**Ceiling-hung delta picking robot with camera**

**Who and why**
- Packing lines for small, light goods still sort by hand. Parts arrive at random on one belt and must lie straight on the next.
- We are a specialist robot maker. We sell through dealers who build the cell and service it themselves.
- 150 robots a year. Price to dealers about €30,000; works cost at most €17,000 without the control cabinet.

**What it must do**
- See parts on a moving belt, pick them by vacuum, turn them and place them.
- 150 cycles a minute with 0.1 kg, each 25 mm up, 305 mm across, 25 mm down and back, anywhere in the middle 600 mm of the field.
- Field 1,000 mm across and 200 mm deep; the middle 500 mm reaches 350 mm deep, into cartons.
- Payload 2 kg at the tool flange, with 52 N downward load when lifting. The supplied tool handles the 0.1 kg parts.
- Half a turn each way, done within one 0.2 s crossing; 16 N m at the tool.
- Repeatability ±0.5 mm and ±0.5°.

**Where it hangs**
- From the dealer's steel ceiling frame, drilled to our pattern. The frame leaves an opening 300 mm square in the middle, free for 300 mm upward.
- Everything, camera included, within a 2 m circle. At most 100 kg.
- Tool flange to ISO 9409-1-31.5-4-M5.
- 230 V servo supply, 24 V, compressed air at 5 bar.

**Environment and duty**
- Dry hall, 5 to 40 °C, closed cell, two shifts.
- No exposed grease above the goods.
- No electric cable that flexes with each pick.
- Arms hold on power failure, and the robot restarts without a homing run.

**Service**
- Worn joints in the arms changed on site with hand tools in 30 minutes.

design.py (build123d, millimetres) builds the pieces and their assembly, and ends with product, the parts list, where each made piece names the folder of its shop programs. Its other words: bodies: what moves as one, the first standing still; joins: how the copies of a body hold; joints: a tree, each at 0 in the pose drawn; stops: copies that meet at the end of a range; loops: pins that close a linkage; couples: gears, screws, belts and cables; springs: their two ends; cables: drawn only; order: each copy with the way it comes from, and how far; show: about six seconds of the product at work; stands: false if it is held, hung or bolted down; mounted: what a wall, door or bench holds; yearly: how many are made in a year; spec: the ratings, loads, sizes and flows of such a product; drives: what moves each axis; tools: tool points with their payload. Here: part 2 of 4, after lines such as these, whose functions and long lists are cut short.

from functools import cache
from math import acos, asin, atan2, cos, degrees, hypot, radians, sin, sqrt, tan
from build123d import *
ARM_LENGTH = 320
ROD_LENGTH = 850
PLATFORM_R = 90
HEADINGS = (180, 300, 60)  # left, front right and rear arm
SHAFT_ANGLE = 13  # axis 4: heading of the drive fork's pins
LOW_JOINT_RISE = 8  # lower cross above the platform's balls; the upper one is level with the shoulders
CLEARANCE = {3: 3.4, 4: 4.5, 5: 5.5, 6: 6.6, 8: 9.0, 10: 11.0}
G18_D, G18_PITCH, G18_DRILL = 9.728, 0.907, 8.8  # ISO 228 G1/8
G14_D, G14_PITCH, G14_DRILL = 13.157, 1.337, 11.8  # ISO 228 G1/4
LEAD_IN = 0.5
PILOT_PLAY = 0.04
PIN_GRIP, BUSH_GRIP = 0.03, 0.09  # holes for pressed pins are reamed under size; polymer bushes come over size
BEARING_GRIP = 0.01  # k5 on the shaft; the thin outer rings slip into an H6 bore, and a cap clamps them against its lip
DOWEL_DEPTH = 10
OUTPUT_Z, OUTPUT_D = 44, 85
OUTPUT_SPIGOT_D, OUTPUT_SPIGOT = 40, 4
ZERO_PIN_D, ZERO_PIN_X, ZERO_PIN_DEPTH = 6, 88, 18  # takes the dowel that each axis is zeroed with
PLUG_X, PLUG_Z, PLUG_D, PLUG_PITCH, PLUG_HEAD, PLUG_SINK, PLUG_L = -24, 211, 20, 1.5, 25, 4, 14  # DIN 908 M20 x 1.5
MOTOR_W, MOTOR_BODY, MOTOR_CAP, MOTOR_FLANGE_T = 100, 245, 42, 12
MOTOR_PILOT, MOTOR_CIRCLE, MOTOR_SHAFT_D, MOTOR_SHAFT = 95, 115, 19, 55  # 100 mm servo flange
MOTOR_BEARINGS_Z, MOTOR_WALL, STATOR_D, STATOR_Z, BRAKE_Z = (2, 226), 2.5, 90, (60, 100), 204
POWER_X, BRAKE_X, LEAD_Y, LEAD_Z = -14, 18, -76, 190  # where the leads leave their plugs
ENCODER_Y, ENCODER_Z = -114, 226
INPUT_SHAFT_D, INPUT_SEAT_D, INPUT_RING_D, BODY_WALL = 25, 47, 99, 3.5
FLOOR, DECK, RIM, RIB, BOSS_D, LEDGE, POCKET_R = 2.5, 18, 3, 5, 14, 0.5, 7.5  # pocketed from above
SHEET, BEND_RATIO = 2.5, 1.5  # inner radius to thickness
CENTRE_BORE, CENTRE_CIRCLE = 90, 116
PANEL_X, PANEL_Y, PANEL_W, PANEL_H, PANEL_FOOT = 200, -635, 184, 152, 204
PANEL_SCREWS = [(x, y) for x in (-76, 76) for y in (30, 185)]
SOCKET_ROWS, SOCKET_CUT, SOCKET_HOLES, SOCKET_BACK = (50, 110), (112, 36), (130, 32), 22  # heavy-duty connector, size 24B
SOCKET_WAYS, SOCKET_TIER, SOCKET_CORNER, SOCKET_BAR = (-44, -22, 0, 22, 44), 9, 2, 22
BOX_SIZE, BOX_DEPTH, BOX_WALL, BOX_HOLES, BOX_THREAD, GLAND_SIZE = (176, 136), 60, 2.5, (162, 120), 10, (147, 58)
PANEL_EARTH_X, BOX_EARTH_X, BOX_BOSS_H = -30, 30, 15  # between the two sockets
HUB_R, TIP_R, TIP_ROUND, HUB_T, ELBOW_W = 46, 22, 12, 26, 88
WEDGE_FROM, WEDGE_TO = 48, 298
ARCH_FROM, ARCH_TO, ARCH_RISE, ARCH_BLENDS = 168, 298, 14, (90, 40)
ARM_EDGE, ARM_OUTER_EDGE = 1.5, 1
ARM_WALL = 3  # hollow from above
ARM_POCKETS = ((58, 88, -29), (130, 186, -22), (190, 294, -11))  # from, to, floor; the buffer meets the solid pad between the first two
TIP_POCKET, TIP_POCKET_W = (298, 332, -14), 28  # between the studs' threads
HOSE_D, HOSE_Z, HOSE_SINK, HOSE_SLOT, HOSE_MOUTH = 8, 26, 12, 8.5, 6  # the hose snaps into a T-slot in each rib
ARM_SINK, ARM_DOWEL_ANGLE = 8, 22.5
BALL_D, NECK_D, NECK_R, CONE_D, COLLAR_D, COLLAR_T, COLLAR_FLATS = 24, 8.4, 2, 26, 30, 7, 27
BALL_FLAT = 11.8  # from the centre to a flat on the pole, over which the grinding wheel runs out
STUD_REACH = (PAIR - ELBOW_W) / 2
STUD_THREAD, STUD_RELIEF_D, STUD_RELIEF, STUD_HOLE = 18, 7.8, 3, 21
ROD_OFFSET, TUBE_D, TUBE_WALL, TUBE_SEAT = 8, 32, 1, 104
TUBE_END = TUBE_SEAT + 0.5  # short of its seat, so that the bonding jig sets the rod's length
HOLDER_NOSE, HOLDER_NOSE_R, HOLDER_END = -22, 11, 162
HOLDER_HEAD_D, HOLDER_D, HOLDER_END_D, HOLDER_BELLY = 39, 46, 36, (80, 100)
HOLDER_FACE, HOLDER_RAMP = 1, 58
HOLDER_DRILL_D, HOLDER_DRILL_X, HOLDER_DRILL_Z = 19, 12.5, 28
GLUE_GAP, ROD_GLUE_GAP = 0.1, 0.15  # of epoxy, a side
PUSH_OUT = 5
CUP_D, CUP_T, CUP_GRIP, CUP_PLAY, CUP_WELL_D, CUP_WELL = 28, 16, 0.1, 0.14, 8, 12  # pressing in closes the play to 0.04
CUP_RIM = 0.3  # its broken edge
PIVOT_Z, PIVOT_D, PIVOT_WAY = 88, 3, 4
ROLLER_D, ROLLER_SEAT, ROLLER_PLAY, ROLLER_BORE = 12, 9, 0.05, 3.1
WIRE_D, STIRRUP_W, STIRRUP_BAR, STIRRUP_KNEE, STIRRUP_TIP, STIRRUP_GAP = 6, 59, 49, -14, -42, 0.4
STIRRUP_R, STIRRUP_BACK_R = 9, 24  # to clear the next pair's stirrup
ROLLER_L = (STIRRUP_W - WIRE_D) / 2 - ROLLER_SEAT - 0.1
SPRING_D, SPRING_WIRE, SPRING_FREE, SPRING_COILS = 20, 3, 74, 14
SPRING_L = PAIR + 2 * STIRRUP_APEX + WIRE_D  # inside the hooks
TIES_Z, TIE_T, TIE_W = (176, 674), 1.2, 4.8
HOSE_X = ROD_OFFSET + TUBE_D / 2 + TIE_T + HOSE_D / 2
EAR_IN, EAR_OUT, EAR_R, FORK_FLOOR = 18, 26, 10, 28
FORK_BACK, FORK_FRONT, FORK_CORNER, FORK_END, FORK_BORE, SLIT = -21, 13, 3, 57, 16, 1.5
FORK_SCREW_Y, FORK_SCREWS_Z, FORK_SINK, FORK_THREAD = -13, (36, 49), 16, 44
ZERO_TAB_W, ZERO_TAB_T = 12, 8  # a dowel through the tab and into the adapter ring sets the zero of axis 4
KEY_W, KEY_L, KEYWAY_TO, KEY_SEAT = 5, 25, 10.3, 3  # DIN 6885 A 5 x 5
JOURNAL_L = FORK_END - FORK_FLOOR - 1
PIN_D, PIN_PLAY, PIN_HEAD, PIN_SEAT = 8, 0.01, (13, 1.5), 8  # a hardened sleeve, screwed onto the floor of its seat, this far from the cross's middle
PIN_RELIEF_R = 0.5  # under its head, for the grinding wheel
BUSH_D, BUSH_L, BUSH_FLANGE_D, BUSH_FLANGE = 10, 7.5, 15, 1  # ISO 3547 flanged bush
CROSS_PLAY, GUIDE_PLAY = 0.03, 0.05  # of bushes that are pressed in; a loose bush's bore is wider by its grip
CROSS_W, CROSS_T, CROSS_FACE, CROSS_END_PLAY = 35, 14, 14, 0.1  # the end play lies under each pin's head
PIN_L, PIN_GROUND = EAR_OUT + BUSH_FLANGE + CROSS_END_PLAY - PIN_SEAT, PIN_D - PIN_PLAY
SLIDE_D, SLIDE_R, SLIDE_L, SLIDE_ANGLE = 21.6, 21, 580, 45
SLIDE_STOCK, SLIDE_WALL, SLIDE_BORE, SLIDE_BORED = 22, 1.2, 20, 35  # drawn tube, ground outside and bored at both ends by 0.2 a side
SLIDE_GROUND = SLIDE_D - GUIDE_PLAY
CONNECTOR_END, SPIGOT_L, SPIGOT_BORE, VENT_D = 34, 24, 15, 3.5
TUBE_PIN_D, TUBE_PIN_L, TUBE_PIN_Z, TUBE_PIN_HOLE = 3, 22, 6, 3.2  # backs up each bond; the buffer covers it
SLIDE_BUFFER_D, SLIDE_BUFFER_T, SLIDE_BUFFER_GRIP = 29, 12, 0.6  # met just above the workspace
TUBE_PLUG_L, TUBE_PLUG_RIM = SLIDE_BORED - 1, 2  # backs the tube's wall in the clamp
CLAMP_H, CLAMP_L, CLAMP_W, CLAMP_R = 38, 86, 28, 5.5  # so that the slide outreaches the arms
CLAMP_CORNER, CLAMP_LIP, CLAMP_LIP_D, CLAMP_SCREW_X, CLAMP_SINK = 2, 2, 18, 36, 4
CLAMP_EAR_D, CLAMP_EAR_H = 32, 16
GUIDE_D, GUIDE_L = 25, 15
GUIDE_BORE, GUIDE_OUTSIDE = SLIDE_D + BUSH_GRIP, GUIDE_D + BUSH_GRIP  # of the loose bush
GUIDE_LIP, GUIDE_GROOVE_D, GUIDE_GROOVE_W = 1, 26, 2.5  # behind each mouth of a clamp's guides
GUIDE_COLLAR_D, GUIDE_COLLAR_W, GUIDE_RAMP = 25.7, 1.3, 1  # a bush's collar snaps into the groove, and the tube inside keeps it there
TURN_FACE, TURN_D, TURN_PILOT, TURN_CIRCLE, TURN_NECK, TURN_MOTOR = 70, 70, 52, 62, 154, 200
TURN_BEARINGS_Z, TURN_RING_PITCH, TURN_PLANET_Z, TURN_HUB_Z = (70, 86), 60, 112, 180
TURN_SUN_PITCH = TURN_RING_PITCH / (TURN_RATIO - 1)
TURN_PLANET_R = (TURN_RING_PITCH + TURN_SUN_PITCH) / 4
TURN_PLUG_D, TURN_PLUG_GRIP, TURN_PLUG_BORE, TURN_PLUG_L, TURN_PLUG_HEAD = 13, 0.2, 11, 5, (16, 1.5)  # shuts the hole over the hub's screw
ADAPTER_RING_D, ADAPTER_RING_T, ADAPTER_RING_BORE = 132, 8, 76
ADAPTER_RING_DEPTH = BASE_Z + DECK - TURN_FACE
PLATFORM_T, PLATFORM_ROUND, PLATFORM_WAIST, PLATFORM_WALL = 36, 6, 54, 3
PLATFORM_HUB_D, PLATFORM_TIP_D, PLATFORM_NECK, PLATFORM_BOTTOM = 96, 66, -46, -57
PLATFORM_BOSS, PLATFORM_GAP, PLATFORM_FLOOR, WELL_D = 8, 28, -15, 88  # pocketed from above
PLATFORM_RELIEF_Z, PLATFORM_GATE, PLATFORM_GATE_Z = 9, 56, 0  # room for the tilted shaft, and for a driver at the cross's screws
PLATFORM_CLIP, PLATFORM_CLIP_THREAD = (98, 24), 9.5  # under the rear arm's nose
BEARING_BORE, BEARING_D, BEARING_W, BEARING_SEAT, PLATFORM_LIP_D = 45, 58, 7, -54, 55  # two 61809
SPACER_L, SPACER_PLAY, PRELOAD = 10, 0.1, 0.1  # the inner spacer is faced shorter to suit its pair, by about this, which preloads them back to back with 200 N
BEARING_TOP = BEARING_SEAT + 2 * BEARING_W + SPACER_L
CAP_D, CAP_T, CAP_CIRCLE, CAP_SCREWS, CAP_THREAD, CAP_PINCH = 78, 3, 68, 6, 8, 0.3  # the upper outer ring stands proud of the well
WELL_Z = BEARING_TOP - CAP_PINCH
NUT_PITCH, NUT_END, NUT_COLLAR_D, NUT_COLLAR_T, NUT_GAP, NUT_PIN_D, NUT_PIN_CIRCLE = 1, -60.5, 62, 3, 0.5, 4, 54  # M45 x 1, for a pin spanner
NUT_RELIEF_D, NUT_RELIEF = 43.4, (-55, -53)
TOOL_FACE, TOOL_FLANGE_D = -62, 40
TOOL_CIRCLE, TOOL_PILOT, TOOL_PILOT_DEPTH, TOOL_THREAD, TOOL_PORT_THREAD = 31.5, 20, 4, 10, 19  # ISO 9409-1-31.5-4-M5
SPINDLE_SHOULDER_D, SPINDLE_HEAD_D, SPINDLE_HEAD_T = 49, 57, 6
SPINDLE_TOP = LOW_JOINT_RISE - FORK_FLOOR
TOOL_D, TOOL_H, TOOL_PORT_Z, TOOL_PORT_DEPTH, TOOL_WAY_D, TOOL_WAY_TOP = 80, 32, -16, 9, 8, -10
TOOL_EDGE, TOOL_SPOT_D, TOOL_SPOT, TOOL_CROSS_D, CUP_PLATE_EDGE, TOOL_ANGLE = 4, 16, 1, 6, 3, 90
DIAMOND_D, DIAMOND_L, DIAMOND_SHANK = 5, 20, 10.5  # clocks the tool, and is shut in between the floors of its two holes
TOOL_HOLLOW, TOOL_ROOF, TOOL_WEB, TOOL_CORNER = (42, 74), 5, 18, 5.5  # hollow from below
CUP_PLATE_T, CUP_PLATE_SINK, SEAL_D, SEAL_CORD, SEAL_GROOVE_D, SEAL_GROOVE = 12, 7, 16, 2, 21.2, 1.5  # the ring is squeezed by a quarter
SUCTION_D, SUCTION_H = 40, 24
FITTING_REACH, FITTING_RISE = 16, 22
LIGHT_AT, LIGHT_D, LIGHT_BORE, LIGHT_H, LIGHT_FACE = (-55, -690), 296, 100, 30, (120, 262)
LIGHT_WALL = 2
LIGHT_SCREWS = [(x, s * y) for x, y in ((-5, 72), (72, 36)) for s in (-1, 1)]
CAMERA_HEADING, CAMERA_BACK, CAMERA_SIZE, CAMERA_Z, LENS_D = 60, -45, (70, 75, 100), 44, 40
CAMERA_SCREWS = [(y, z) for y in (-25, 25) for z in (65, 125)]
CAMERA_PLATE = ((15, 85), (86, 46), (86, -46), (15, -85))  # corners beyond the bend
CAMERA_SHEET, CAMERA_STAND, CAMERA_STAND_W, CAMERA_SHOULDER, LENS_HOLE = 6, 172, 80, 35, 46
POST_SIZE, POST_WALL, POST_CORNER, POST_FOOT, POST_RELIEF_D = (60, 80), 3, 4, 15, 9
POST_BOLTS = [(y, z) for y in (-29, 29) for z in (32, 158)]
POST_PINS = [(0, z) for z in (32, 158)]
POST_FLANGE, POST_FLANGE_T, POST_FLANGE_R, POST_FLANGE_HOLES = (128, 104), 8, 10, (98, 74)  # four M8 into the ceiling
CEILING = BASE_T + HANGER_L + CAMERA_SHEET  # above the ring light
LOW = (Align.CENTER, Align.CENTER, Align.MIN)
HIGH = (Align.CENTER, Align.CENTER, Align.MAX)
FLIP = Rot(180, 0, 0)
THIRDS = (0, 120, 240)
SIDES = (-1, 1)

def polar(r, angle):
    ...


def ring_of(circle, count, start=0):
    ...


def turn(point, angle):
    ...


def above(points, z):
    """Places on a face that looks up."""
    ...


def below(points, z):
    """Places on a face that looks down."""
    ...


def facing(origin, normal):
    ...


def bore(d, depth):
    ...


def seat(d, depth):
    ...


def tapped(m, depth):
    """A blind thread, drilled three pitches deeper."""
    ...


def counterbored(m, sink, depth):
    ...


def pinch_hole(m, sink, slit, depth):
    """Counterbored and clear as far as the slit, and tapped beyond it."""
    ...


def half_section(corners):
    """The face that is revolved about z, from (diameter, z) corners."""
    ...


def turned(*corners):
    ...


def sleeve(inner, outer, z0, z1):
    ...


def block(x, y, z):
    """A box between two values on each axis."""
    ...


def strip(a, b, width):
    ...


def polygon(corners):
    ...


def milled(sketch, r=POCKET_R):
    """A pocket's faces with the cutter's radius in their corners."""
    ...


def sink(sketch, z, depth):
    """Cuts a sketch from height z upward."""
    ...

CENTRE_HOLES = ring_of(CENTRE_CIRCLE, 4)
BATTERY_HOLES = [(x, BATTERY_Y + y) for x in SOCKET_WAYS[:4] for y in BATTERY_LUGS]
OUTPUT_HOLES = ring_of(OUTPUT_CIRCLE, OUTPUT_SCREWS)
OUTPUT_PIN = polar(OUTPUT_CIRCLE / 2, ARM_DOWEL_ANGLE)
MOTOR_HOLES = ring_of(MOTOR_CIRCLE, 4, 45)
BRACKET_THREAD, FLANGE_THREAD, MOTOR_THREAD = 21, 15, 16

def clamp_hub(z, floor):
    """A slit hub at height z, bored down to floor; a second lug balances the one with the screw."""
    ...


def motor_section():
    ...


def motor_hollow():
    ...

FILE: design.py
def make_encoder_cap():
    end, side = MOTOR_BODY + MOTOR_CAP, -MOTOR_W / 2
    with BuildPart() as part:
        extrude(Pos(0, 0, MOTOR_BODY) * motor_section(), MOTOR_CAP)
        chamfer(part.edges().group_by(Axis.Z)[-1], 2)
        sink(motor_hollow(), MOTOR_BODY, MOTOR_CAP - MOTOR_WALL)
        with Locations((0, 0, end - MOTOR_CAP / 2)), PolarLocations(MOTOR_W / 2, 3, angular_range=270):
            Box(1.6, 50, MOTOR_CAP - 12, mode=Mode.SUBTRACT)
        with Locations((0, 0, end)), GridLocations(80, 44, 2, 2):
            add(make_button_screw(5, 2))
        for half, low, high, inset in ((24, 14, 0, 2), (15, 38, 14, 7), (18, 38, 33, 4)):  # the socket: foot, neck and collar
            add(block((-half, half), (side - low, side - high), (MOTOR_BODY + inset, end - inset)))
        add(block((-12, 12), (side - 35, side + MOTOR_WALL), (MOTOR_BODY + 10, end - 10)), mode=Mode.SUBTRACT)
    return part.part


def angled_plug(x, width, y_top, y_lead, z_lead, z_back, gland):
    """A keyed plug whose lead leaves toward the gearhead."""
    with BuildPart() as part:
        add(block((x - width / 2, x + width / 2), (y_lead - gland / 2 - 3, y_top), (z_lead + 14, z_back)))
        fillet(part.edges().group_by(Axis.Y)[0], 3)
        with Locations((x, y_top - 10, (z_lead + 14 + z_back) / 2)):
            Box(width + 4, 14, 12)  # a latch on either side
        with BuildSketch(Plane.XY.offset(z_lead + 5)), Locations((x, y_lead)):
            RegularPolygon(gland / 2, 6, major_radius=False)
        extrude(amount=9)
        with Locations((x, y_lead, z_lead)):
            Cylinder(gland / 2 - 1.5, 5, align=LOW)
    return part.part


def make_power_plug():
    return angled_plug(POWER_X, 30, -MOTOR_W / 2 - 10, LEAD_Y, LEAD_Z, MOTOR_BODY - 8, 20)


def make_brake_plug():
    return angled_plug(BRAKE_X, 22, -MOTOR_W / 2 - 10, LEAD_Y, LEAD_Z, MOTOR_BODY - 16, 14)


def make_encoder_plug():
    return angled_plug(0, 26, -MOTOR_W / 2 - 38, ENCODER_Y, ENCODER_Z, MOTOR_BODY + MOTOR_CAP - 9, 18)


# ================================================================ axis 4 drive
TURN_HOLES = ring_of(TURN_CIRCLE, 4, 45)
TURN_ZERO = polar(TURN_CIRCLE / 2, 90)
RING_ZERO = turn(TURN_ZERO, SHAFT_ANGLE - HEADINGS[0])
TURN_END = FORK_END - JOURNAL_L
TURN_ACCESS = facing((PLUG_X, -MOTOR_W / 2, TURN_HUB_Z), (0, -1, 0))
RING_OUTSIDE = CENTRE_BORE - PILOT_PLAY
RING_BOTTOM = -ADAPTER_RING_DEPTH - ADAPTER_RING_T


@cache
def make_adapter_ring():
    c, t = LEAD_IN, ADAPTER_RING_T
    with BuildPart() as part:
        revolve(half_section([(TURN_PILOT, RING_BOTTOM), (RING_OUTSIDE - 4 * c, RING_BOTTOM), (RING_OUTSIDE, RING_BOTTOM + 2 * c), (RING_OUTSIDE, 0), (ADAPTER_RING_D, 0), (ADAPTER_RING_D, t - c),
                              (ADAPTER_RING_D - 2 * c, t), (ADAPTER_RING_BORE + 2 * c, t), (ADAPTER_RING_BORE, t - c), (ADAPTER_RING_BORE, RING_BOTTOM + t),
                              (TURN_PILOT + 2 * c, RING_BOTTOM + t), (TURN_PILOT, RING_BOTTOM + t - c)]), Axis.Z)
        with Locations(*above(CENTRE_HOLES, t)):
            bore(CLEARANCE[6], t)
        with Locations(*below(TURN_HOLES, RING_BOTTOM)):
            bore(CLEARANCE[5], t)
        with Locations(*below([RING_ZERO], RING_BOTTOM)):
            seat(ZERO_PIN_D, t)
    return part.part


def make_turn_housing():
    pilot = TURN_PILOT - PILOT_PLAY
    with BuildPart() as part:
        revolve(half_section([(0, TURN_FACE - 5), (pilot - 1, TURN_FACE - 5), (pilot, TURN_FACE - 4.5), (pilot, TURN_FACE), (TURN_D, TURN_FACE), (TURN_D, TURN_NECK), (0, TURN_NECK)]), Axis.Z)
        with BuildSketch(Plane.XY.offset(TURN_NECK)):
            RectangleRounded(MOTOR_W, MOTOR_W, 6)
        extrude(amount=TURN_MOTOR - TURN_NECK)
        add(turned((0, TURN_FACE - 5), (30, TURN_FACE - 5), (30, TURN_FACE), (42, TURN_FACE), (42, 100), (TURN_RING_PITCH, 100), (TURN_RING_PITCH, 132), (INPUT_SHAFT_D + 0.06, 132),
                   (INPUT_SHAFT_D + 0.06, 160), (MOTOR_PILOT, 160), (MOTOR_PILOT, TURN_MOTOR), (0, TURN_MOTOR)), mode=Mode.SUBTRACT)
        with Locations(*below(TURN_HOLES, TURN_FACE)):
            tapped(5, 12)
        with Locations(*above(MOTOR_HOLES, TURN_MOTOR)):
            tapped(8, MOTOR_THREAD)
        with Locations(TURN_ACCESS):
            bore(TURN_PLUG_D, MOTOR_W / 2)
    return part.part


def make_turn_plug():
    (head, high), shank = TURN_PLUG_HEAD, TURN_PLUG_D + TURN_PLUG_GRIP
    return turned((0, 0), (TURN_PLUG_BORE, 0), (TURN_PLUG_BORE, -TURN_PLUG_L), (shank - LEAD_IN, -TURN_PLUG_L), (shank, 1 - TURN_PLUG_L), (shank, 0), (head, 0), (head, high), (0, high))


def keyseat(z):
    with BuildSketch(Plane.YZ.offset(FORK_BORE / 2 - KEY_SEAT)) as slot, Locations((0, z)):
        SlotOverall(KEY_L, KEY_W, rotation=90)
    return slot.sketch


def make_turn_output():
    top = TURN_PLANET_Z - 0.5
    with BuildPart() as part:
        revolve(half_section([(0, TURN_END), (FORK_BORE - 1, TURN_END), (FORK_BORE, TURN_END + 0.5), (FORK_BORE, FORK_END), (20, FORK_END), (20, 98), (25, 98), (25, 102), (50, 102), (50, top), (0, top)]), Axis.Z)
        with Locations((0, 0, top)), PolarLocations(TURN_PLANET_R, 3):
            Cylinder(4, 17, align=LOW)
        extrude(keyseat(FORK_END - JOURNAL_L / 2), KEY_W, mode=Mode.SUBTRACT)
    return part.part


def make_turn_planet():
    return sleeve(8, (TURN_RING_PITCH - TURN_SUN_PITCH) / 2 - 0.4, 0, 16)


def make_turn_sun():
    start = TURN_PLANET_Z - 0.3
    with BuildPart() as part:
        revolve(half_section([(0, start), (TURN_SUN_PITCH, start), (TURN_SUN_PITCH, 132), (INPUT_SHAFT_D, 132), (INPUT_SHAFT_D, TURN_HUB_Z), (0, TURN_HUB_Z)]), Axis.Z)
        clamp_hub(TURN_HUB_Z, TURN_MOTOR - MOTOR_SHAFT - 2)
    return part.part


# ================================================================ upper arm
ARM_TAPER = degrees(asin((HUB_R - TIP_R) / ARM_LENGTH))
HUB_FACE = OUTPUT_Z - HUB_T
ARM_RIBS = [(a[1], b[0]) for a, b in zip(ARM_POCKETS, ARM_POCKETS[1:])]


def arm_edge(x):
    """Half the arm's height."""
    return HUB_R / cos(radians(ARM_TAPER)) - x * tan(radians(ARM_TAPER))


def arm_flank(x):
    """The slanted side face."""
    return HUB_FACE - (x - WEDGE_FROM) * (HUB_FACE + ELBOW_W / 2) / (WEDGE_TO - WEDGE_FROM)


@cache
def arm_outline():
    (hx, hy), tip = polar(HUB_R, 90 - ARM_TAPER), ARM_LENGTH + TIP_R
    arch = [(x, -arm_edge(x)) for x in (ARCH_FROM, ARCH_TO)]
    with BuildSketch() as outline:
        with BuildLine():
            ThreePointArc((hx, hy), (-HUB_R, 0), (hx, -hy))
            Line((hx, -hy), arch[0])
            SagittaArc(*arch, ARCH_RISE)
            Polyline(arch[1], (tip, -arm_edge(tip)), (tip, arm_edge(tip)), (hx, hy))
        make_face()
        fillet(outline.vertices().group_by(Axis.X)[-1], TIP_ROUND)
        for corner, radius in zip(arch, ARCH_BLENDS):
            fillet(outline.vertices().sort_by_distance(corner)[0], radius)
    return outline.sketch


def arm_pocket(start, end):
    """In x and z."""
    inner = OUTPUT_Z - ARM_WALL
    return milled(polygon([(start, arm_flank(start) + ARM_WALL), (end, arm_flank(end) + ARM_WALL), (end, inner), (start, inner)]))


def tip_pocket():
    return milled(strip((TIP_POCKET[0], 0), (TIP_POCKET[1], 0), TIP_POCKET_W))


def zero_pin():
    """A dowel in the bracket here carries the arm when it is level: the zero of its axis."""
    return ZERO_PIN_X, -arm_edge(ZERO_PIN_X) - ZERO_PIN_D / 2 / cos(radians(ARM_TAPER))


@cache
def make_upper_arm():
    with BuildPart() as part:
        extrude(arm_outline(), ELBOW_W / 2, both=True)
        chamfer(part.edges().group_by(Axis.Z)[-1], ARM_EDGE)
        extrude(Plane.XZ * polygon([(-ELBOW_W, HUB_FACE), (WEDGE_FROM, HUB_FACE), (WEDGE_TO, -ELBOW_W / 2), (-ELBOW_W, -ELBOW_W / 2)]), ELBOW_W, both=True, mode=Mode.SUBTRACT)
        outer = [face for face in part.faces() if face.normal_at().Z < -0.9]
        chamfer([edge for face in outer for edge in face.edges() if sum(edge in other.edges() for other in outer) == 1], ARM_OUTER_EDGE)
        for start, end, floor in ARM_POCKETS:
            extrude(Plane.XZ.offset(-floor) * arm_pocket(start, end), 2 * HUB_R, dir=(0, 1, 0), mode=Mode.SUBTRACT)
        extrude(Plane.XZ.offset(-TIP_POCKET[2]) * tip_pocket(), 2 * HUB_R, dir=(0, 1, 0), mode=Mode.SUBTRACT)
        for start, end in ARM_RIBS:
            floor = arm_edge(end) - HOSE_SINK
            for width, top in ((HOSE_MOUTH, HUB_R), (HOSE_SLOT, floor + HOSE_SLOT)):
                add(block((start - RIB, end + RIB), (floor, top), (HOSE_Z - width / 2, HOSE_Z + width / 2)), mode=Mode.SUBTRACT)
        with Locations((0, 0, OUTPUT_Z)):
            seat(OUTPUT_SPIGOT_D, OUTPUT_SPIGOT + 1)
            with Locations(OUTPUT_PIN):
                seat(6, DOWEL_DEPTH + 1)
        with Locations(*below(OUTPUT_HOLES, HUB_FACE)):
            counterbored(10, ARM_SINK, HUB_T)
        with Locations(*above([(ARM_LENGTH, 0)], ELBOW_W / 2), *below([(ARM_LENGTH, 0)], -ELBOW_W / 2)):
            tapped(10, STUD_HOLE)
    return part.part


@cache
def stud_profile():
    """Half the section, radius along x."""
    r, collar, end = BALL_D / 2, STUD_REACH - COLLAR_T, STUD_REACH + STUD_THREAD
    flat = (sqrt(r**2 - BALL_FLAT**2), -BALL_FLAT)
    neck, relief = (NECK_D / 2, sqrt(r**2 - (NECK_D / 2) ** 2)), (STUD_RELIEF_D + STUD_RELIEF) / 2
    with BuildSketch() as section:
        with BuildLine():
            ThreePointArc(flat, (r, 0), neck)
            Polyline(neck, (CONE_D / 2, collar), (COLLAR_D / 2, collar + 1), (COLLAR_D / 2, STUD_REACH), (relief, STUD_REACH), (relief, STUD_REACH + STUD_RELIEF / 2), (5, STUD_REACH + STUD_RELIEF / 2), (5, end - 1), (4, end), (0, end), (0, -BALL_FLAT), flat)
        make_face()
        fillet(section.vertices().sort_by_distance(neck)[0], NECK_R)
        with Locations((relief, STUD_REACH + STUD_RELIEF / 2)):
            Circle(STUD_RELIEF / 2, mode=Mode.SUBTRACT)
    return section.sketch


@cache
def make_ball_stud():
    with BuildPart() as part:
        revolve(Plane.XZ * stud_profile(), Axis.Z)
        for s in SIDES:
            add(block((-COLLAR_D, COLLAR_D), sorted((s * COLLAR_FLATS / 2, s * COLLAR_D)), (0, STUD_REACH)), mode=Mode.SUBTRACT)
    return part.part


# ================================================================ rods
@cache
def holder_profile():
    """Half the section about the tube's axis, radius along x."""
    head, socket = HOLDER_HEAD_D / 2, TUBE_D / 2 + ROD_GLUE_GAP
    with BuildSketch() as section:
        with BuildLine():
            Line((0, HOLDER_NOSE), (head - HOLDER_NOSE_R, HOLDER_NOSE))
            RadiusArc((head - HOLDER_NOSE_R, HOLDER_NOSE), (head, HOLDER_NOSE + HOLDER_NOSE_R), -HOLDER_NOSE_R)
            Polyline((head, HOLDER_NOSE + HOLDER_NOSE_R), *[(HOLDER_D / 2, z) for z in HOLDER_BELLY], (HOLDER_END_D / 2, HOLDER_END), (socket + LEAD_IN, HOLDER_END), (socket, HOLDER_END - LEAD_IN),
                     (socket, TUBE_SEAT), (0, TUBE_SEAT), (0, HOLDER_NOSE))
        make_face()
    return section.sketch


@cache
def make_cup_holder():
    with BuildPart() as part:
        revolve(Pos(ROD_OFFSET, 0, 0) * (Plane.XZ * holder_profile()), Axis((ROD_OFFSET, 0, 0), (0, 0, 1)))
        extrude(Plane.XZ * polygon([(HOLDER_FACE, 2 * HOLDER_NOSE), (HOLDER_FACE, HOLDER_RAMP), (HOLDER_FACE - 20, HOLDER_RAMP + 20), (HOLDER_FACE - 20, 2 * HOLDER_NOSE)]), HOLDER_D, both=True, mode=Mode.SUBTRACT)
        with Locations(facing((HOLDER_FACE, 0, 0), (-1, 0, 0))):
            seat(CUP_D, CUP_T)
            bore(PUSH_OUT, HOLDER_D)  # tapped: an M5 screw pushes a worn cup out
        with Locations(*[facing((0, s * HOLDER_D / 2, PIVOT_Z), (0, s, 0)) for s in SIDES]):
            bore(ROLLER_D, HOLDER_D / 2 - ROLLER_SEAT)
            bore(PIVOT_WAY, HOLDER_D / 2)
        with Locations((HOLDER_DRILL_X, 0, TUBE_SEAT)):
            bore(HOLDER_DRILL_D, TUBE_SEAT - HOLDER_DRILL_Z)
    return part.part


@cache
def cup_profile():
    """Half the section, from the ball's centre; radius along x."""
    r, outside, end, well = (BALL_D + CUP_PLAY) / 2, (CUP_D + CUP_GRIP) / 2, HOLDER_FACE + CUP_T, CUP_WELL_D / 2
    mouth, floor = (sqrt(r**2 - (HOLDER_FACE + CUP_RIM) ** 2), HOLDER_FACE + CUP_RIM), (well, sqrt(r**2 - well**2))
    with BuildSketch() as section:
        with BuildLine():
            Polyline(mouth, (mouth[0] + CUP_RIM, HOLDER_FACE), (outside, HOLDER_FACE), (outside, end - 1), (outside - 0.5, end), (0, end), (0, HOLDER_FACE + CUP_WELL), (well, HOLDER_FACE + CUP_WELL), floor)
            RadiusArc(floor, mouth, r)
        make_face()
    return section.sketch


@cache
def make_cup():
    with BuildPart() as part:
        revolve(Plane.XZ * cup_profile(), Axis.Z)
    return part.part


def make_rod_tube():
    return sleeve(TUBE_D - 2 * TUBE_WALL, TUBE_D, TUBE_END, ROD_LENGTH - TUBE_END)


@cache
def make_spring_roller():
    with BuildPart() as part:
        Cylinder((ROLLER_D - ROLLER_PLAY) / 2, ROLLER_L, align=LOW)
        chamfer(part.edges().group_by(Axis.Z)[-1], LEAD_IN)
        Cylinder(ROLLER_BORE / 2, ROLLER_L, align=LOW, mode=Mode.SUBTRACT)
    return part.part


STIRRUP_PATH = [(STIRRUP_BAR, STIRRUP_GAP / 2), (STIRRUP_BAR, STIRRUP_W / 2), (STIRRUP_KNEE, STIRRUP_W / 2), (STIRRUP_TIP, 0), (STIRRUP_KNEE, -STIRRUP_W / 2), (STIRRUP_BAR, -STIRRUP_W / 2), (STIRRUP_BAR, -STIRRUP_GAP / 2)]
STIRRUP_BENDS = (STIRRUP_BACK_R, *[STIRRUP_R] * 3, STIRRUP_BACK_R)


@cache
def make_stirrup():
    with BuildPart() as part:
        with BuildLine() as path:
            FilletPolyline(*STIRRUP_PATH, radius=STIRRUP_BENDS)
        with BuildSketch(Plane((*STIRRUP_PATH[0], 0), z_dir=(0, 1, 0))):
            Circle(WIRE_D / 2)
        sweep(path=path.wire())
        with Locations(facing((0, STIRRUP_W, 0), (0, 1, 0))):
            bore(PIVOT_D - PIN_GRIP, 2 * STIRRUP_W)
    return part.part


def make_spring():
    r, wire = (SPRING_D - SPRING_WIRE) / 2, SPRING_WIRE / 2
    eye = SPRING_L / 2 - r + wire
    body = eye - r
    with BuildPart() as part:
        with BuildSketch(Plane.XZ), Locations((r, 0)):
            Rectangle(1.5 * wire, 2 * body)
            with GridLocations(0, 2 * body / (SPRING_COILS - 1), 1, SPRING_COILS):
                Circle(wire)
        revolve(axis=Axis.Z)
        with Locations(*[Pos(0, 0, s * eye) * Rot(90, 0, 0) for s in SIDES]):
            Torus(r, wire)
        with Locations(*[Pos(0, 0, s * body) * Rot(0, 90, 0) for s in SIDES]):
            Cylinder(wire - 0.1, 2 * r)
        for s in SIDES:
            add(block((wire, SPRING_D), (-SPRING_D, SPRING_D), sorted((s * (body + wire), s * (body + wire + WIRE_D + 0.5)))), mode=Mode.SUBTRACT)
    return part.part


def make_cable_tie():
    with BuildPart() as part:
        with BuildSketch():
            with Locations((ROD_OFFSET, 0)):
                Circle(TUBE_D / 2 + TIE_T)
            with Locations((HOSE_X, 0)):
                Circle(HOSE_D / 2 + TIE_T)
                Circle(HOSE_D / 2, mode=Mode.SUBTRACT)
            with Locations((ROD_OFFSET, 0)):
                Circle(TUBE_D / 2, mode=Mode.SUBTRACT)
        extrude(amount=TIE_W / 2, both=True)
    return part.part


# ================================================================ central shaft
SLIDE_HOLES = ring_of(2 * SLIDE_R, 2, SLIDE_ANGLE)
CLAMP_SOCKETS, CLAMP_GUIDES = ring_of(2 * SLIDE_R, 2), ring_of(2 * SLIDE_R, 2, 90)
GUIDE_SEATS = above(CLAMP_GUIDES, GUIDE_LIP) + below(CLAMP_GUIDES, CLAMP_H - GUIDE_LIP)
FORK_PINCH = [facing((EAR_OUT, FORK_SCREW_Y, z), (1, 0, 0)) for z in FORK_SCREWS_Z]
CLAMP_PINCH = [facing((s * CLAMP_SCREW_X, CLAMP_W / 2, CLAMP_H / 2), (0, 1, 0)) for s in SIDES]
TUBE_PIN = facing((0, SLIDE_D / 2, TUBE_PIN_Z), (0, 1, 0))  # from a tube's end
SPIGOT_D, TUBE_PLUG_RIM_D = SLIDE_BORE - 2 * GLUE_GAP, SLIDE_D - 2 * GLUE_GAP


def ears():
    """The two ears of fork, connector or spindle; their bushes go in from outside."""
    with BuildPart() as part:
        with BuildSketch(Plane.YZ.offset(EAR_IN)):
            Circle(EAR_R)
            Rectangle(2 * EAR_R, FORK_FLOOR, align=(Align.CENTER, Align.MIN))
        extrude(amount=EAR_OUT - EAR_IN)
        with Locations(facing((EAR_OUT, 0, 0), (1, 0, 0))):
            seat(BUSH_D, EAR_OUT - EAR_IN)
        mirror(about=Plane.YZ)
    return part.part


@cache
def fork_outline():
    with BuildSketch() as outline, Locations((0, FORK_BACK)):
        RectangleRounded(2 * EAR_OUT, FORK_FRONT - FORK_BACK, FORK_CORNER, align=(Align.CENTER, Align.MIN))
    return outline.sketch


@cache
def zero_tab():
    half = [(EAR_OUT, 0), (EAR_OUT, FORK_FRONT), (ZERO_TAB_W / 2, TURN_ZERO[1] + ZERO_PIN_D)]
    return polygon(half + [(-x, y) for x, y in half[::-1]])


@cache
def make_fork():
    """Two screws across the slit clamp it on the gearhead's shaft; the key clocks it."""
    with BuildPart() as part:
        extrude(Pos(0, 0, FORK_FLOOR) * fork_outline(), FORK_END - FORK_FLOOR, dir=(0, 0, 1))
        extrude(Pos(0, 0, FORK_END) * zero_tab(), ZERO_TAB_T, dir=(0, 0, -1))
        add(ears())
        with Locations((0, 0, FORK_END)):
            seat(FORK_BORE, FORK_END - FORK_FLOOR)
            with Locations(TURN_ZERO):
                seat(ZERO_PIN_D, ZERO_TAB_T)
        add(block((0, KEYWAY_TO), (-KEY_W / 2, KEY_W / 2), (FORK_FLOOR, FORK_END)), mode=Mode.SUBTRACT)
        add(block((-SLIT / 2, SLIT / 2), (FORK_BACK, 0), (FORK_FLOOR, FORK_END)), mode=Mode.SUBTRACT)
        with Locations(*FORK_PINCH):
            pinch_hole(6, FORK_SINK, EAR_OUT, FORK_THREAD)
    return part.part


@cache
def connector_outline():
    """Under the two ears, and round each tube as wide as its buffer."""
    reach = SLIDE_HOLES[0][0] + SLIDE_BUFFER_D / 2
    half = [(reach, -EAR_R), (reach, reach), (0, reach), (-EAR_OUT, EAR_R + 2)]
    with BuildSketch() as outline:
        add(polygon(half + [(-x, -y) for x, y in half]))
        fillet([v for v in outline.vertices() if abs(v.X + v.Y) > 2 * reach - 1], SLIDE_BUFFER_D / 2)
    return outline.sketch


def spigot(length):
    """What is bonded into a sliding tube, as (diameter, z) corners."""
    return [(SPIGOT_D, 0), (SPIGOT_D, length - 1), (SPIGOT_D - 2, length), (SPIGOT_BORE, length), (SPIGOT_BORE, 0)]


@cache
def make_end_connector():
    """Bonded and pinned into its two tubes; the epoxy cures with the slide assembled and pushed shut, so that the guides set the tubes' pitch."""
    with BuildPart() as part:
        extrude(Pos(0, 0, FORK_FLOOR) * connector_outline(), CONNECTOR_END - FORK_FLOOR, dir=(0, 0, 1))
        add(ears())
        with Locations(*above(SLIDE_HOLES, CONNECTOR_END)):
            add(turned(*spigot(SPIGOT_L)))
            bore(VENT_D, CONNECTOR_END - FORK_FLOOR)
            with Locations(TUBE_PIN):
                bore(TUBE_PIN_D - PIN_GRIP, SLIDE_D)
    return part.part


@cache
def cross_outline():
    with BuildSketch() as outline:
        Rectangle(CROSS_W, CROSS_W)
        chamfer(outline.vertices(), (CROSS_W - CROSS_FACE) / 2)
    return outline.sketch


@cache
def make_cross():
    with BuildPart() as part:
        extrude(cross_outline(), CROSS_T / 2, both=True)
        with Locations(*[facing((x, y, 0), (x, y, 0)) for x, y in ring_of(CROSS_W, 4)]):
            seat(PIN_D, CROSS_W / 2 - PIN_SEAT)
            bore(4, CROSS_W / 2 + 1)
    return part.part

def make_cross_bush():
    """z = 0 lies on the ear's outer face."""
    inside, outside, end = PIN_GROUND + CROSS_PLAY, BUSH_D + BUSH_GRIP, BUSH_FLANGE - BUSH_L
    return turned((inside, BUSH_FLANGE), (BUSH_FLANGE_D, BUSH_FLANGE), (BUSH_FLANGE_D, 0), (outside, 0), (outside, end + 0.5), (BUSH_D - 0.6, end), (inside, end))


@cache
def make_cross_pin():
    """z = 0 lies on the floor of its seat."""
    (head, high), c = PIN_HEAD, LEAD_IN
    with BuildPart() as part:
        with BuildSketch(Plane.XZ):
            Polygon(*[(d / 2, z) for d, z in ((CLEARANCE[4], 0), (PIN_GROUND - 2 * c, 0), (PIN_GROUND, c), (PIN_GROUND, PIN_L), (head, PIN_L), (head, PIN_L + high), (CLEARANCE[4], PIN_L + high))], align=None)
            with Locations((PIN_GROUND / 2, PIN_L - PIN_RELIEF_R)):
                Circle(PIN_RELIEF_R, mode=Mode.SUBTRACT)
        revolve(axis=Axis.Z)
    return part.part


@cache
def make_sliding_tube():
    with BuildPart() as part:
        with BuildSketch():
            Circle(SLIDE_GROUND / 2)
            Circle(SLIDE_STOCK / 2 - SLIDE_WALL, mode=Mode.SUBTRACT)
        extrude(amount=SLIDE_L)
        with Locations(Pos(0, 0, SLIDE_L), FLIP):
            bore(SLIDE_BORE, SLIDE_BORED)
        with Locations(TUBE_PIN):
            bore(TUBE_PIN_HOLE, SLIDE_D)
    return part.part


@cache
def make_tube_plug():
    with BuildPart() as part:
        revolve(half_section([(0, -TUBE_PLUG_RIM), (TUBE_PLUG_RIM_D, -TUBE_PLUG_RIM), (TUBE_PLUG_RIM_D, 0), *spigot(TUBE_PLUG_L), (0, 0)]), Axis.Z)
    return part.part


def make_slide_buffer():
    return sleeve(SLIDE_D - SLIDE_BUFFER_GRIP, SLIDE_BUFFER_D, 0, SLIDE_BUFFER_T)


@cache
def clamp_outline():
    with BuildSketch() as outline:
        RectangleRounded(CLAMP_L, CLAMP_W, CLAMP_CORNER)
        SlotCenterToCenter(2 * SLIDE_R, CLAMP_EAR_D, rotation=90)
        fillet([v for v in outline.vertices() if abs(abs(v.X) - CLAMP_EAR_D / 2) + abs(abs(v.Y) - CLAMP_W / 2) < 0.01], CLAMP_R)
    return outline.sketch


@cache
def make_slider_clamp():
    with BuildPart() as part:
        extrude(clamp_outline(), CLAMP_H)
        for s in SIDES:
            add(block((-CLAMP_L, CLAMP_L), sorted((s * CLAMP_W / 2, s * CLAMP_L)), (CLAMP_EAR_H, CLAMP_H - CLAMP_EAR_H)), mode=Mode.SUBTRACT)
        with Locations(*above(CLAMP_GUIDES, CLAMP_H), *below(CLAMP_GUIDES, 0)):
            seat(GUIDE_D, CLAMP_H)
        with Locations(*GUIDE_SEATS):
            Cylinder(GUIDE_GROOVE_D / 2, GUIDE_GROOVE_W, align=LOW, mode=Mode.SUBTRACT)
        with Locations(*above(CLAMP_SOCKETS, CLAMP_H)):
            seat(SLIDE_D, CLAMP_H - CLAMP_LIP)
            bore(CLAMP_LIP_D, CLAMP_H)
        for s in SIDES:
            add(block(sorted((s * SLIDE_R, s * CLAMP_L)), (-SLIT / 2, SLIT / 2), (0, CLAMP_H)), mode=Mode.SUBTRACT)
        with Locations(*CLAMP_PINCH):
            pinch_hole(5, CLAMP_SINK, CLAMP_W / 2, CLAMP_W)
    return part.part


@cache
def make_guide_bush():
    with BuildPart() as part:
        revolve(half_section([(GUIDE_BORE, 0), (GUIDE_COLLAR_D, 0), (GUIDE_COLLAR_D, GUIDE_COLLAR_W), (GUIDE_OUTSIDE, GUIDE_COLLAR_W + GUIDE_RAMP),
                              (GUIDE_OUTSIDE, GUIDE_L - LEAD_IN), (GUIDE_OUTSIDE - 2 * LEAD_IN, GUIDE_L), (GUIDE_BORE, GUIDE_L)]), Axis.Z)
    return part.part


# ================================================================ platform and tool
TOOL_HOLES = ring_of(TOOL_CIRCLE, 4, 45)
TOOL_PIN = polar(TOOL_CIRCLE / 2, 90)
FLANGE_PIN = turn(TOOL_PIN, TOOL_ANGLE)  # so that the port faces the hose in the middle of axis 4's range
BEARING_JOURNAL = BEARING_BORE + BEARING_GRIP
PLATFORM_NOSE, PLATFORM_BACK = PLATFORM_R + PLATFORM_T / 2, PLATFORM_R - PLATFORM_T / 2
CONE_TOP = PLATFORM_NECK + (PLATFORM_HUB_D - PLATFORM_TIP_D) / 2
STUD_SEATS = [(turn((PLATFORM_R, s * ELBOW_W / 2), a), turn((0, s), a)) for a in THIRDS for s in SIDES]
PLATFORM_CLIP_AT = turn(PLATFORM_CLIP, THIRDS[2])
FLANGE_OUTSIDE = TOOL_FLANGE_D - 0.03  # h8
CAP_HOLES = ring_of(CAP_CIRCLE, CAP_SCREWS)
NUT_FACE, SPINDLE_SHOULDER = BEARING_SEAT + PRELOAD / 2, BEARING_TOP - PRELOAD / 2  # the inner rings are clamped between them
NUT_PINS = ring_of(NUT_PIN_CIRCLE, 2)


@cache
def platform_outline():
    half = ELBOW_W / 2
    with BuildSketch() as outline:
        with BuildLine():
            for a in THIRDS:
                Polyline(*[turn(p, a) for p in ((PLATFORM_BACK, -half), (PLATFORM_NOSE, -half), (PLATFORM_NOSE, half), (PLATFORM_BACK, half))])
                ThreePointArc(turn((PLATFORM_BACK, half), a), polar(PLATFORM_WAIST, a + 60), turn((PLATFORM_BACK, -half), a + 120))
        make_face()
    return outline.sketch


@cache
def platform_room():
    """Inside the walls."""
    with BuildSketch() as room:
        add(platform_outline())
        offset(amount=-PLATFORM_WALL, kind=Kind.INTERSECTION)
        with PolarLocations(PLATFORM_NOSE - PLATFORM_ROUND, 3):
            Rectangle(PLATFORM_T, ELBOW_W, align=(Align.MIN, Align.CENTER), mode=Mode.SUBTRACT)
    return room.sketch


@cache
def platform_pocket():
    """Round the bosses of the six studs."""
    with BuildSketch() as pocket:
        add(platform_room())
        with PolarLocations(PLATFORM_R - PLATFORM_BOSS, 3):
            with Locations(*[(0, s * (PLATFORM_GAP + ELBOW_W) / 2) for s in SIDES]):
                Rectangle(PLATFORM_T, ELBOW_W, align=(Align.MIN, Align.CENTER), mode=Mode.SUBTRACT)
    return milled(pocket.sketch)


@cache
def platform_gates():
    with BuildSketch() as gates, PolarLocations(PLATFORM_WAIST + PLATFORM_WALL, 3, 60):
        Rectangle(PLATFORM_T, PLATFORM_GATE)
    return gates.sketch


@cache
def make_platform():
    with BuildPart() as part:
        extrude(platform_outline(), PLATFORM_T / 2, both=True)
        fillet([e for e in part.edges().filter_by(GeomType.LINE) if abs(e.length - ELBOW_W) < 0.01], PLATFORM_ROUND)
        add(turned((0, PLATFORM_BOTTOM), (PLATFORM_TIP_D, PLATFORM_BOTTOM), (PLATFORM_TIP_D, PLATFORM_NECK), (PLATFORM_HUB_D, CONE_TOP), (PLATFORM_HUB_D, 0), (0, 0)))
        sink(milled(platform_room()), PLATFORM_RELIEF_Z, PLATFORM_T)
        sink(platform_gates(), PLATFORM_GATE_Z, PLATFORM_T)
        sink(platform_pocket(), PLATFORM_FLOOR, PLATFORM_T)
        with Locations((0, 0, PLATFORM_FLOOR)):
            bore(WELL_D, PLATFORM_FLOOR - WELL_Z)
        with Locations((0, 0, WELL_Z)):
            seat(BEARING_D, WELL_Z - BEARING_SEAT)
            bore(PLATFORM_LIP_D, WELL_Z - PLATFORM_BOTTOM)
        with Locations(*above(CAP_HOLES, WELL_Z)):
            tapped(4, CAP_THREAD)
        with Locations(*below([PLATFORM_CLIP_AT], -PLATFORM_T / 2)):
            tapped(5, PLATFORM_CLIP_THREAD)
        with Locations(*[facing((*at, 0), (*way, 0)) for at, way in STUD_SEATS]):
            tapped(10, STUD_HOLE)
    return part.part


@cache
def cap_outline():
    with BuildSketch() as outline:
        Circle(CAP_D / 2)
        Circle(PLATFORM_LIP_D / 2, mode=Mode.SUBTRACT)
        with Locations(*CAP_HOLES):
            Circle(CLEARANCE[4] / 2, mode=Mode.SUBTRACT)
    return outline.sketch


@cache
def make_bearing_cap():
    with BuildPart() as part:
        extrude(cap_outline(), CAP_T)
    return part.part


INNER_SPACER = BEARING_BORE + SPACER_PLAY, SPINDLE_SHOULDER_D, SPACER_L - PRELOAD  # bore, outside, length
OUTER_SPACER = PLATFORM_LIP_D, BEARING_D - SPACER_PLAY, SPACER_L


def spacer(inner, outer, length):
    with BuildPart() as part:
        with BuildSketch():
            Circle(outer / 2)
            Circle(inner / 2, mode=Mode.SUBTRACT)
        extrude(amount=length)
    return part.part


@cache
def make_inner_spacer():
    return spacer(*INNER_SPACER)


@cache
def make_outer_spacer():
    return spacer(*OUTER_SPACER)


def nut_outside():
    """From the face on the inner ring to the collar, which shields the bearing; (diameter, z) corners."""
    body, step, collar = PLATFORM_LIP_D - 2 * NUT_GAP, NUT_FACE - NUT_GAP, NUT_END + NUT_COLLAR_T
    return [(SPINDLE_SHOULDER_D, NUT_FACE), (SPINDLE_SHOULDER_D, step), (body, step), (body, collar), (NUT_COLLAR_D, collar), (NUT_COLLAR_D, NUT_END)]


@cache
def make_spindle_nut():
    with BuildPart() as part:
        revolve(half_section([*nut_outside(), (BEARING_BORE, NUT_END), (BEARING_BORE, NUT_FACE)]), Axis.Z)
        with Locations(*below(NUT_PINS, NUT_END)):
            bore(NUT_PIN_D, NUT_FACE - NUT_END)
    return part.part


def spindle_outside():
    """From the tool flange to the head; (diameter, z) corners."""
    c, head = LEAD_IN, SPINDLE_TOP - SPINDLE_HEAD_T
    return [(FLANGE_OUTSIDE - 2 * c, TOOL_FACE), (FLANGE_OUTSIDE, TOOL_FACE + c), (FLANGE_OUTSIDE, NUT_END), (BEARING_BORE - 2 * c, NUT_END), (BEARING_BORE, NUT_END + c), (BEARING_BORE, NUT_RELIEF[0]),
            (BEARING_JOURNAL, NUT_RELIEF[1]), (BEARING_JOURNAL, SPINDLE_SHOULDER), (SPINDLE_SHOULDER_D, SPINDLE_SHOULDER), (SPINDLE_SHOULDER_D, head), (SPINDLE_HEAD_D, head), (SPINDLE_HEAD_D, SPINDLE_TOP)]


@cache
def make_spindle():
    """Tool flange and lower fork in one."""
    with BuildPart() as part:
        revolve(half_section([(0, TOOL_FACE), *spindle_outside(), (0, SPINDLE_TOP)]), Axis.Z)
        add(sleeve(NUT_RELIEF_D, SPINDLE_SHOULDER_D, *NUT_RELIEF), mode=Mode.SUBTRACT)
        add(Pos(0, 0, LOW_JOINT_RISE) * FLIP * ears())
        with Locations(*below([(0, 0)], TOOL_FACE)):
            seat(TOOL_PILOT, TOOL_PILOT_DEPTH)
            bore(G18_D, TOOL_PORT_THREAD)  # takes a cup without a tool; this tool leaves it unused
            bore(G18_DRILL, TOOL_PORT_THREAD + 3)
        with Locations(*below(TOOL_HOLES, TOOL_FACE)):
            tapped(5, TOOL_THREAD)
        with Locations(*below([FLANGE_PIN], TOOL_FACE)):
            seat(5, DOWEL_DEPTH)
    return part.part


TOOL_SPIGOT_D, TOOL_SPIGOT = TOOL_PILOT - PILOT_PLAY, TOOL_PILOT_DEPTH - 0.5


@cache
def tool_hollow():
    with BuildSketch() as hollow:
        Circle(TOOL_HOLLOW[1] / 2)
        Circle(TOOL_HOLLOW[0] / 2, mode=Mode.SUBTRACT)
        add(strip((0, 0), (TOOL_D, 0), TOOL_WEB), mode=Mode.SUBTRACT)
    return milled(hollow.sketch, TOOL_CORNER)


@cache
def make_tool_body():
    """z = 0 lies on the tool flange."""
    with BuildPart() as part:
        revolve(half_section([(0, TOOL_SPIGOT), (TOOL_SPIGOT_D - 1, TOOL_SPIGOT), (TOOL_SPIGOT_D, TOOL_SPIGOT - 0.5), (TOOL_SPIGOT_D, 0), (TOOL_D - 2 * TOOL_EDGE, 0), (TOOL_D, -TOOL_EDGE), (TOOL_D, -TOOL_H),
                              (TOOL_WAY_D, -TOOL_H), (TOOL_WAY_D, TOOL_WAY_TOP), (0, TOOL_WAY_TOP)]), Axis.Z)
        with Locations(*above(TOOL_HOLES, 0)):
            bore(CLEARANCE[5], TOOL_H)
        with Locations(TOOL_PIN):
            bore(DIAMOND_D - PIN_GRIP, DIAMOND_SHANK)
        sink(tool_hollow(), -TOOL_H, TOOL_H - TOOL_ROOF)
        add(sleeve(SEAL_D, SEAL_GROOVE_D, -TOOL_H, SEAL_GROOVE - TOOL_H), mode=Mode.SUBTRACT)
        with Locations(facing((TOOL_D / 2, 0, TOOL_PORT_Z), (1, 0, 0))):
            bore(TOOL_SPOT_D, TOOL_SPOT)
            bore(G18_D, TOOL_SPOT + TOOL_PORT_DEPTH)
            bore(G18_DRILL, TOOL_SPOT + TOOL_PORT_DEPTH + 3)
            bore(TOOL_CROSS_D, TOOL_D / 2)
    return part.part


@cache
def make_cup_plate():
    with BuildPart() as part:
        revolve(half_section([(G14_D, 0), (TOOL_D, 0), (TOOL_D, CUP_PLATE_EDGE - CUP_PLATE_T), (TOOL_D - 2 * CUP_PLATE_EDGE, -CUP_PLATE_T), (G14_D, -CUP_PLATE_T)]), Axis.Z)
        with Locations(*below(TOOL_HOLES, -CUP_PLATE_T)):
            counterbored(5, CUP_PLATE_SINK, CUP_PLATE_T)
    return part.part


def make_suction_cup():
    d, h = SUCTION_D, SUCTION_H
    return turned((6, 8), (G14_D - 1, 8), (G14_D, 7.5), (G14_D, 0), (d - 4, 0), (d, -2), (d, -8), (d - 5, -11), (d, -14), (d, -h), (d - 3, -h), (d - 8, -14), (6, -10))


def make_hose_fitting():
    """z out of the tool's side, the hose leaves toward +y."""
    with BuildPart() as part:
        add(turned((0, -7), (G18_D, -7), (G18_D, 0), (0, 0)))
        with BuildSketch():
            RegularPolygon(6.5, 6, major_radius=False)
        extrude(amount=7)
        Cylinder(5.5, FITTING_REACH, align=LOW)
        with Locations(facing((0, -7, FITTING_REACH), (0, 1, 0))):
            Cylinder(7, FITTING_RISE + 7, align=LOW)
        with Locations((0, 0, FITTING_REACH)):
            bore(5, FITTING_REACH + 7)
        with Locations(facing((0, FITTING_RISE, FITTING_REACH), (0, 1, 0))):
            bore(HOSE_D, FITTING_RISE + 3)
    return part.part


# ================================================================ camera, light and cabling
POST_X = CAMERA_BACK - CAMERA_SHEET - POST_SIZE[0] / 2
SOCKET_SCREWS = [(sx * SOCKET_HOLES[0] / 2, z + sz * SOCKET_HOLES[1] / 2) for z in SOCKET_ROWS for sx in SIDES for sz in SIDES]
BOX_Z = sum(SOCKET_ROWS) / 2
BOX_SCREWS = [(sx * BOX_HOLES[0] / 2, BOX_Z + sz * BOX_HOLES[1] / 2) for sx in SIDES for sz in SIDES]
BOX_BACK = SHEET + BOX_DEPTH
BOX_EARTH = Plane((BOX_EARTH_X, BOX_BACK - BOX_BOSS_H, BOX_Z), x_dir=(0, 0, 1), z_dir=(0, -1, 0)).location
PANEL_EARTH = Plane((PANEL_EARTH_X, SHEET, BOX_Z), x_dir=(0, 0, 1), z_dir=(0, 1, 0)).location
LEADS = ENCODER_D, POWER_D, BRAKE_D = 7, 10, 6
CAMERA_LEAD_D, LIGHT_LEAD_D, VALVE_LEAD_D, EARTH_D = 7, 5, 5, 3.6
SIGNAL_LEADS = [ENCODER_D] * 4, [LIGHT_LEAD_D, CAMERA_LEAD_D, HOSE_D, VALVE_LEAD_D]  # lower and upper tier
POWER_LEADS = [POWER_D] * 4 + [EARTH_D], [BRAKE_D] * 4
MOUNT_W, MOUNT_T = 19, 3.5
LEAD_LEVELS = [MOUNT_T + 0.5 * (k + 1) + sum(LEADS[:k]) + d / 2 for k, d in enumerate(LEADS)]  # stacked above the lid
EJECTOR_PORT_X, EJECTOR_PORT_Z = 7, SOCKET_ROWS[0] + SOCKET_TIER


def angle_section(foot, height, t):
    """A sheet bent up square, from its outer corner."""
    with BuildSketch() as section:
        Polygon((0, 0), (foot, 0), (foot, t), (t, t), (t, height), (0, height), align=None)
        fillet(section.vertices().sort_by_distance((t, t))[0], BEND_RATIO * t)
        fillet(section.vertices().sort_by_distance((0, 0))[0], BEND_RATIO * t + t)
    return section.sketch


@cache
def make_camera_bracket():
    """About the lens's axis, z = 0 on the ring light."""
    back, half, reach = CAMERA_BACK - CAMERA_SHEET, CAMERA_PLATE[0][1], max(x for x, y in CAMERA_PLATE)
    with BuildPart() as part:
        extrude(Pos(back, 0, 0) * (Plane.XZ * angle_section(reach - back, CAMERA_STAND, CAMERA_SHEET)), half, both=True)
        extrude(polygon([(back, half), *CAMERA_PLATE, (back, -half)]), CAMERA_STAND, dir=(0, 0, 1), mode=Mode.INTERSECT)
        for s in SIDES:
            extrude(Plane.YZ * polygon([(s * half, CAMERA_SHOULDER), (s * half, CAMERA_STAND), (s * CAMERA_STAND_W / 2, CAMERA_STAND)]), -back, both=True, mode=Mode.SUBTRACT)
        with Locations((0, 0, CAMERA_SHEET)):
            bore(LENS_HOLE, CAMERA_SHEET)
        with Locations(*above(LIGHT_SCREWS, CAMERA_SHEET)):
            bore(CLEARANCE[5], CAMERA_SHEET)
        for holes, d in ((CAMERA_SCREWS, CLEARANCE[4]), (POST_BOLTS, CLEARANCE[6])):
            with Locations(*[facing((back, y, z), (-1, 0, 0)) for y, z in holes]):
                bore(d, CAMERA_SHEET)
        with Locations(*[facing((back, y, z), (-1, 0, 0)) for y, z in POST_PINS]):
            seat(5 - PIN_GRIP, CAMERA_SHEET)
    return part.part


@cache
def make_camera_post():
    """About the tube's middle, z = 0 on the ring light."""
    front = POST_SIZE[0] / 2
    with BuildPart() as part:
        with BuildSketch(Plane.XY.offset(POST_FOOT)):
            RectangleRounded(*POST_SIZE, POST_CORNER)
            offset(amount=-POST_WALL, mode=Mode.SUBTRACT)
        extrude(amount=CEILING - POST_FLANGE_T - POST_FOOT)
        for holes, d, depth in ((POST_BOLTS, CLEARANCE[6], POST_SIZE[0]), (CAMERA_SCREWS, POST_RELIEF_D, POST_WALL)):
            with Locations(*[facing((front, y, z), (1, 0, 0)) for y, z in holes]):
                bore(d, depth)
        with Locations(*[facing((front, y, z), (1, 0, 0)) for y, z in POST_PINS]):
            seat(5, POST_WALL)
    return part.part


@cache
def post_flange_outline():
    with BuildSketch() as outline:
        RectangleRounded(*POST_FLANGE, POST_FLANGE_R)
        with GridLocations(*POST_FLANGE_HOLES, 2, 2):
            Circle(CLEARANCE[8] / 2, mode=Mode.SUBTRACT)
    return outline.sketch


@cache
def make_post_flange():
    with BuildPart() as part:
        extrude(post_flange_outline(), POST_FLANGE_T)
    return part.part


def make_camera():
    (dx, dy, dz), top = CAMERA_SIZE, CAMERA_Z + CAMERA_SIZE[2]
    with BuildPart() as part:
        add(block((CAMERA_BACK, CAMERA_BACK + dx), (-dy / 2, dy / 2), (CAMERA_Z, top)))
        fillet(part.edges().filter_by(Axis.Z), 6)
        add(block((CAMERA_BACK + 12, CAMERA_BACK + dx - 2.5), (2.5 - dy / 2, dy / 2 - 2.5), (CAMERA_Z + 2.5, top - 2.5)), mode=Mode.SUBTRACT)
        add(turned((0, -2), (LENS_D - 8, -2), (LENS_D - 6, -6), (LENS_D, -6), (LENS_D, 14), (LENS_D - 4, 14), (LENS_D - 4, 22), (LENS_D, 22), (LENS_D, 34), (30, 36), (30, CAMERA_Z), (0, CAMERA_Z)))
        with Locations((0, 0, top)):
            Cylinder(8, 14, align=LOW)
        with Locations((0, 0, top + 14)):
            bore(CAMERA_LEAD_D, 20)
        with Locations((0, 0, CAMERA_Z + 2.5)):
            bore(26, CAMERA_Z)
        with Locations(*[facing((CAMERA_BACK, y, z), (-1, 0, 0)) for y, z in CAMERA_SCREWS]):
            tapped(4, 9)
    return part.part


def make_ring_light():
    (inner, outer), w = LIGHT_FACE, LIGHT_WALL
    with BuildPart() as part:
        revolve(half_section([(LIGHT_BORE, 0), (LIGHT_D - 8, 0), (LIGHT_D, -4), (LIGHT_D, -LIGHT_H), (LIGHT_BORE, -LIGHT_H)]), Axis.Z)
        add(turned((LIGHT_BORE + 2 * w, -w), (LIGHT_D - 10, -w), (LIGHT_D - 2 * w, -5), (LIGHT_D - 2 * w, w - LIGHT_H), (LIGHT_BORE + 2 * w, w - LIGHT_H)), mode=Mode.SUBTRACT)
        add(sleeve(inner, outer, -LIGHT_H, -w), mode=Mode.SUBTRACT)
        with Locations(*above(LIGHT_SCREWS, 0)):
            Cylinder(6, 14, align=HIGH)
            tapped(5, 9)
    return part.part


def make_light_board():
    inner, outer = LIGHT_FACE
    with BuildPart() as part:
        add(sleeve(inner + 4, outer - 4, -15.6, -14))
        for r, count in ((76, 16), (112, 24)):
            with Locations((0, 0, -15.6)), PolarLocations(r, count):
                Box(5, 5, 2, align=HIGH)
    return part.part


def make_light_diffuser():
    return sleeve(*LIGHT_FACE, -LIGHT_H, 2 - LIGHT_H)


@cache
def make_connector_panel():
    """From the middle of its outer corner, the foot toward +y."""
    with BuildPart() as part:
        extrude(Plane.YZ * angle_section(PANEL_FOOT, PANEL_H, SHEET), PANEL_W / 2, both=True)
        with BuildSketch(Plane.XZ), Locations(*[(0, z) for z in SOCKET_ROWS]):
            RectangleRounded(*SOCKET_CUT, SOCKET_CORNER)
        extrude(amount=-SHEET, mode=Mode.SUBTRACT)
        with Locations(*[facing((x, 0, z), (0, -1, 0)) for x, z in SOCKET_SCREWS]):
            bore(CLEARANCE[4], SHEET)
        with Locations(*above(PANEL_SCREWS, SHEET), *[facing((x, 0, z), (0, -1, 0)) for x, z in BOX_SCREWS]):
            bore(CLEARANCE[5], SHEET)
        with Locations(*above(BATTERY_HOLES, SHEET)):
            bore(3, SHEET)
        with Locations(PANEL_EARTH):
            bore(CLEARANCE[6], SHEET)
    return part.part
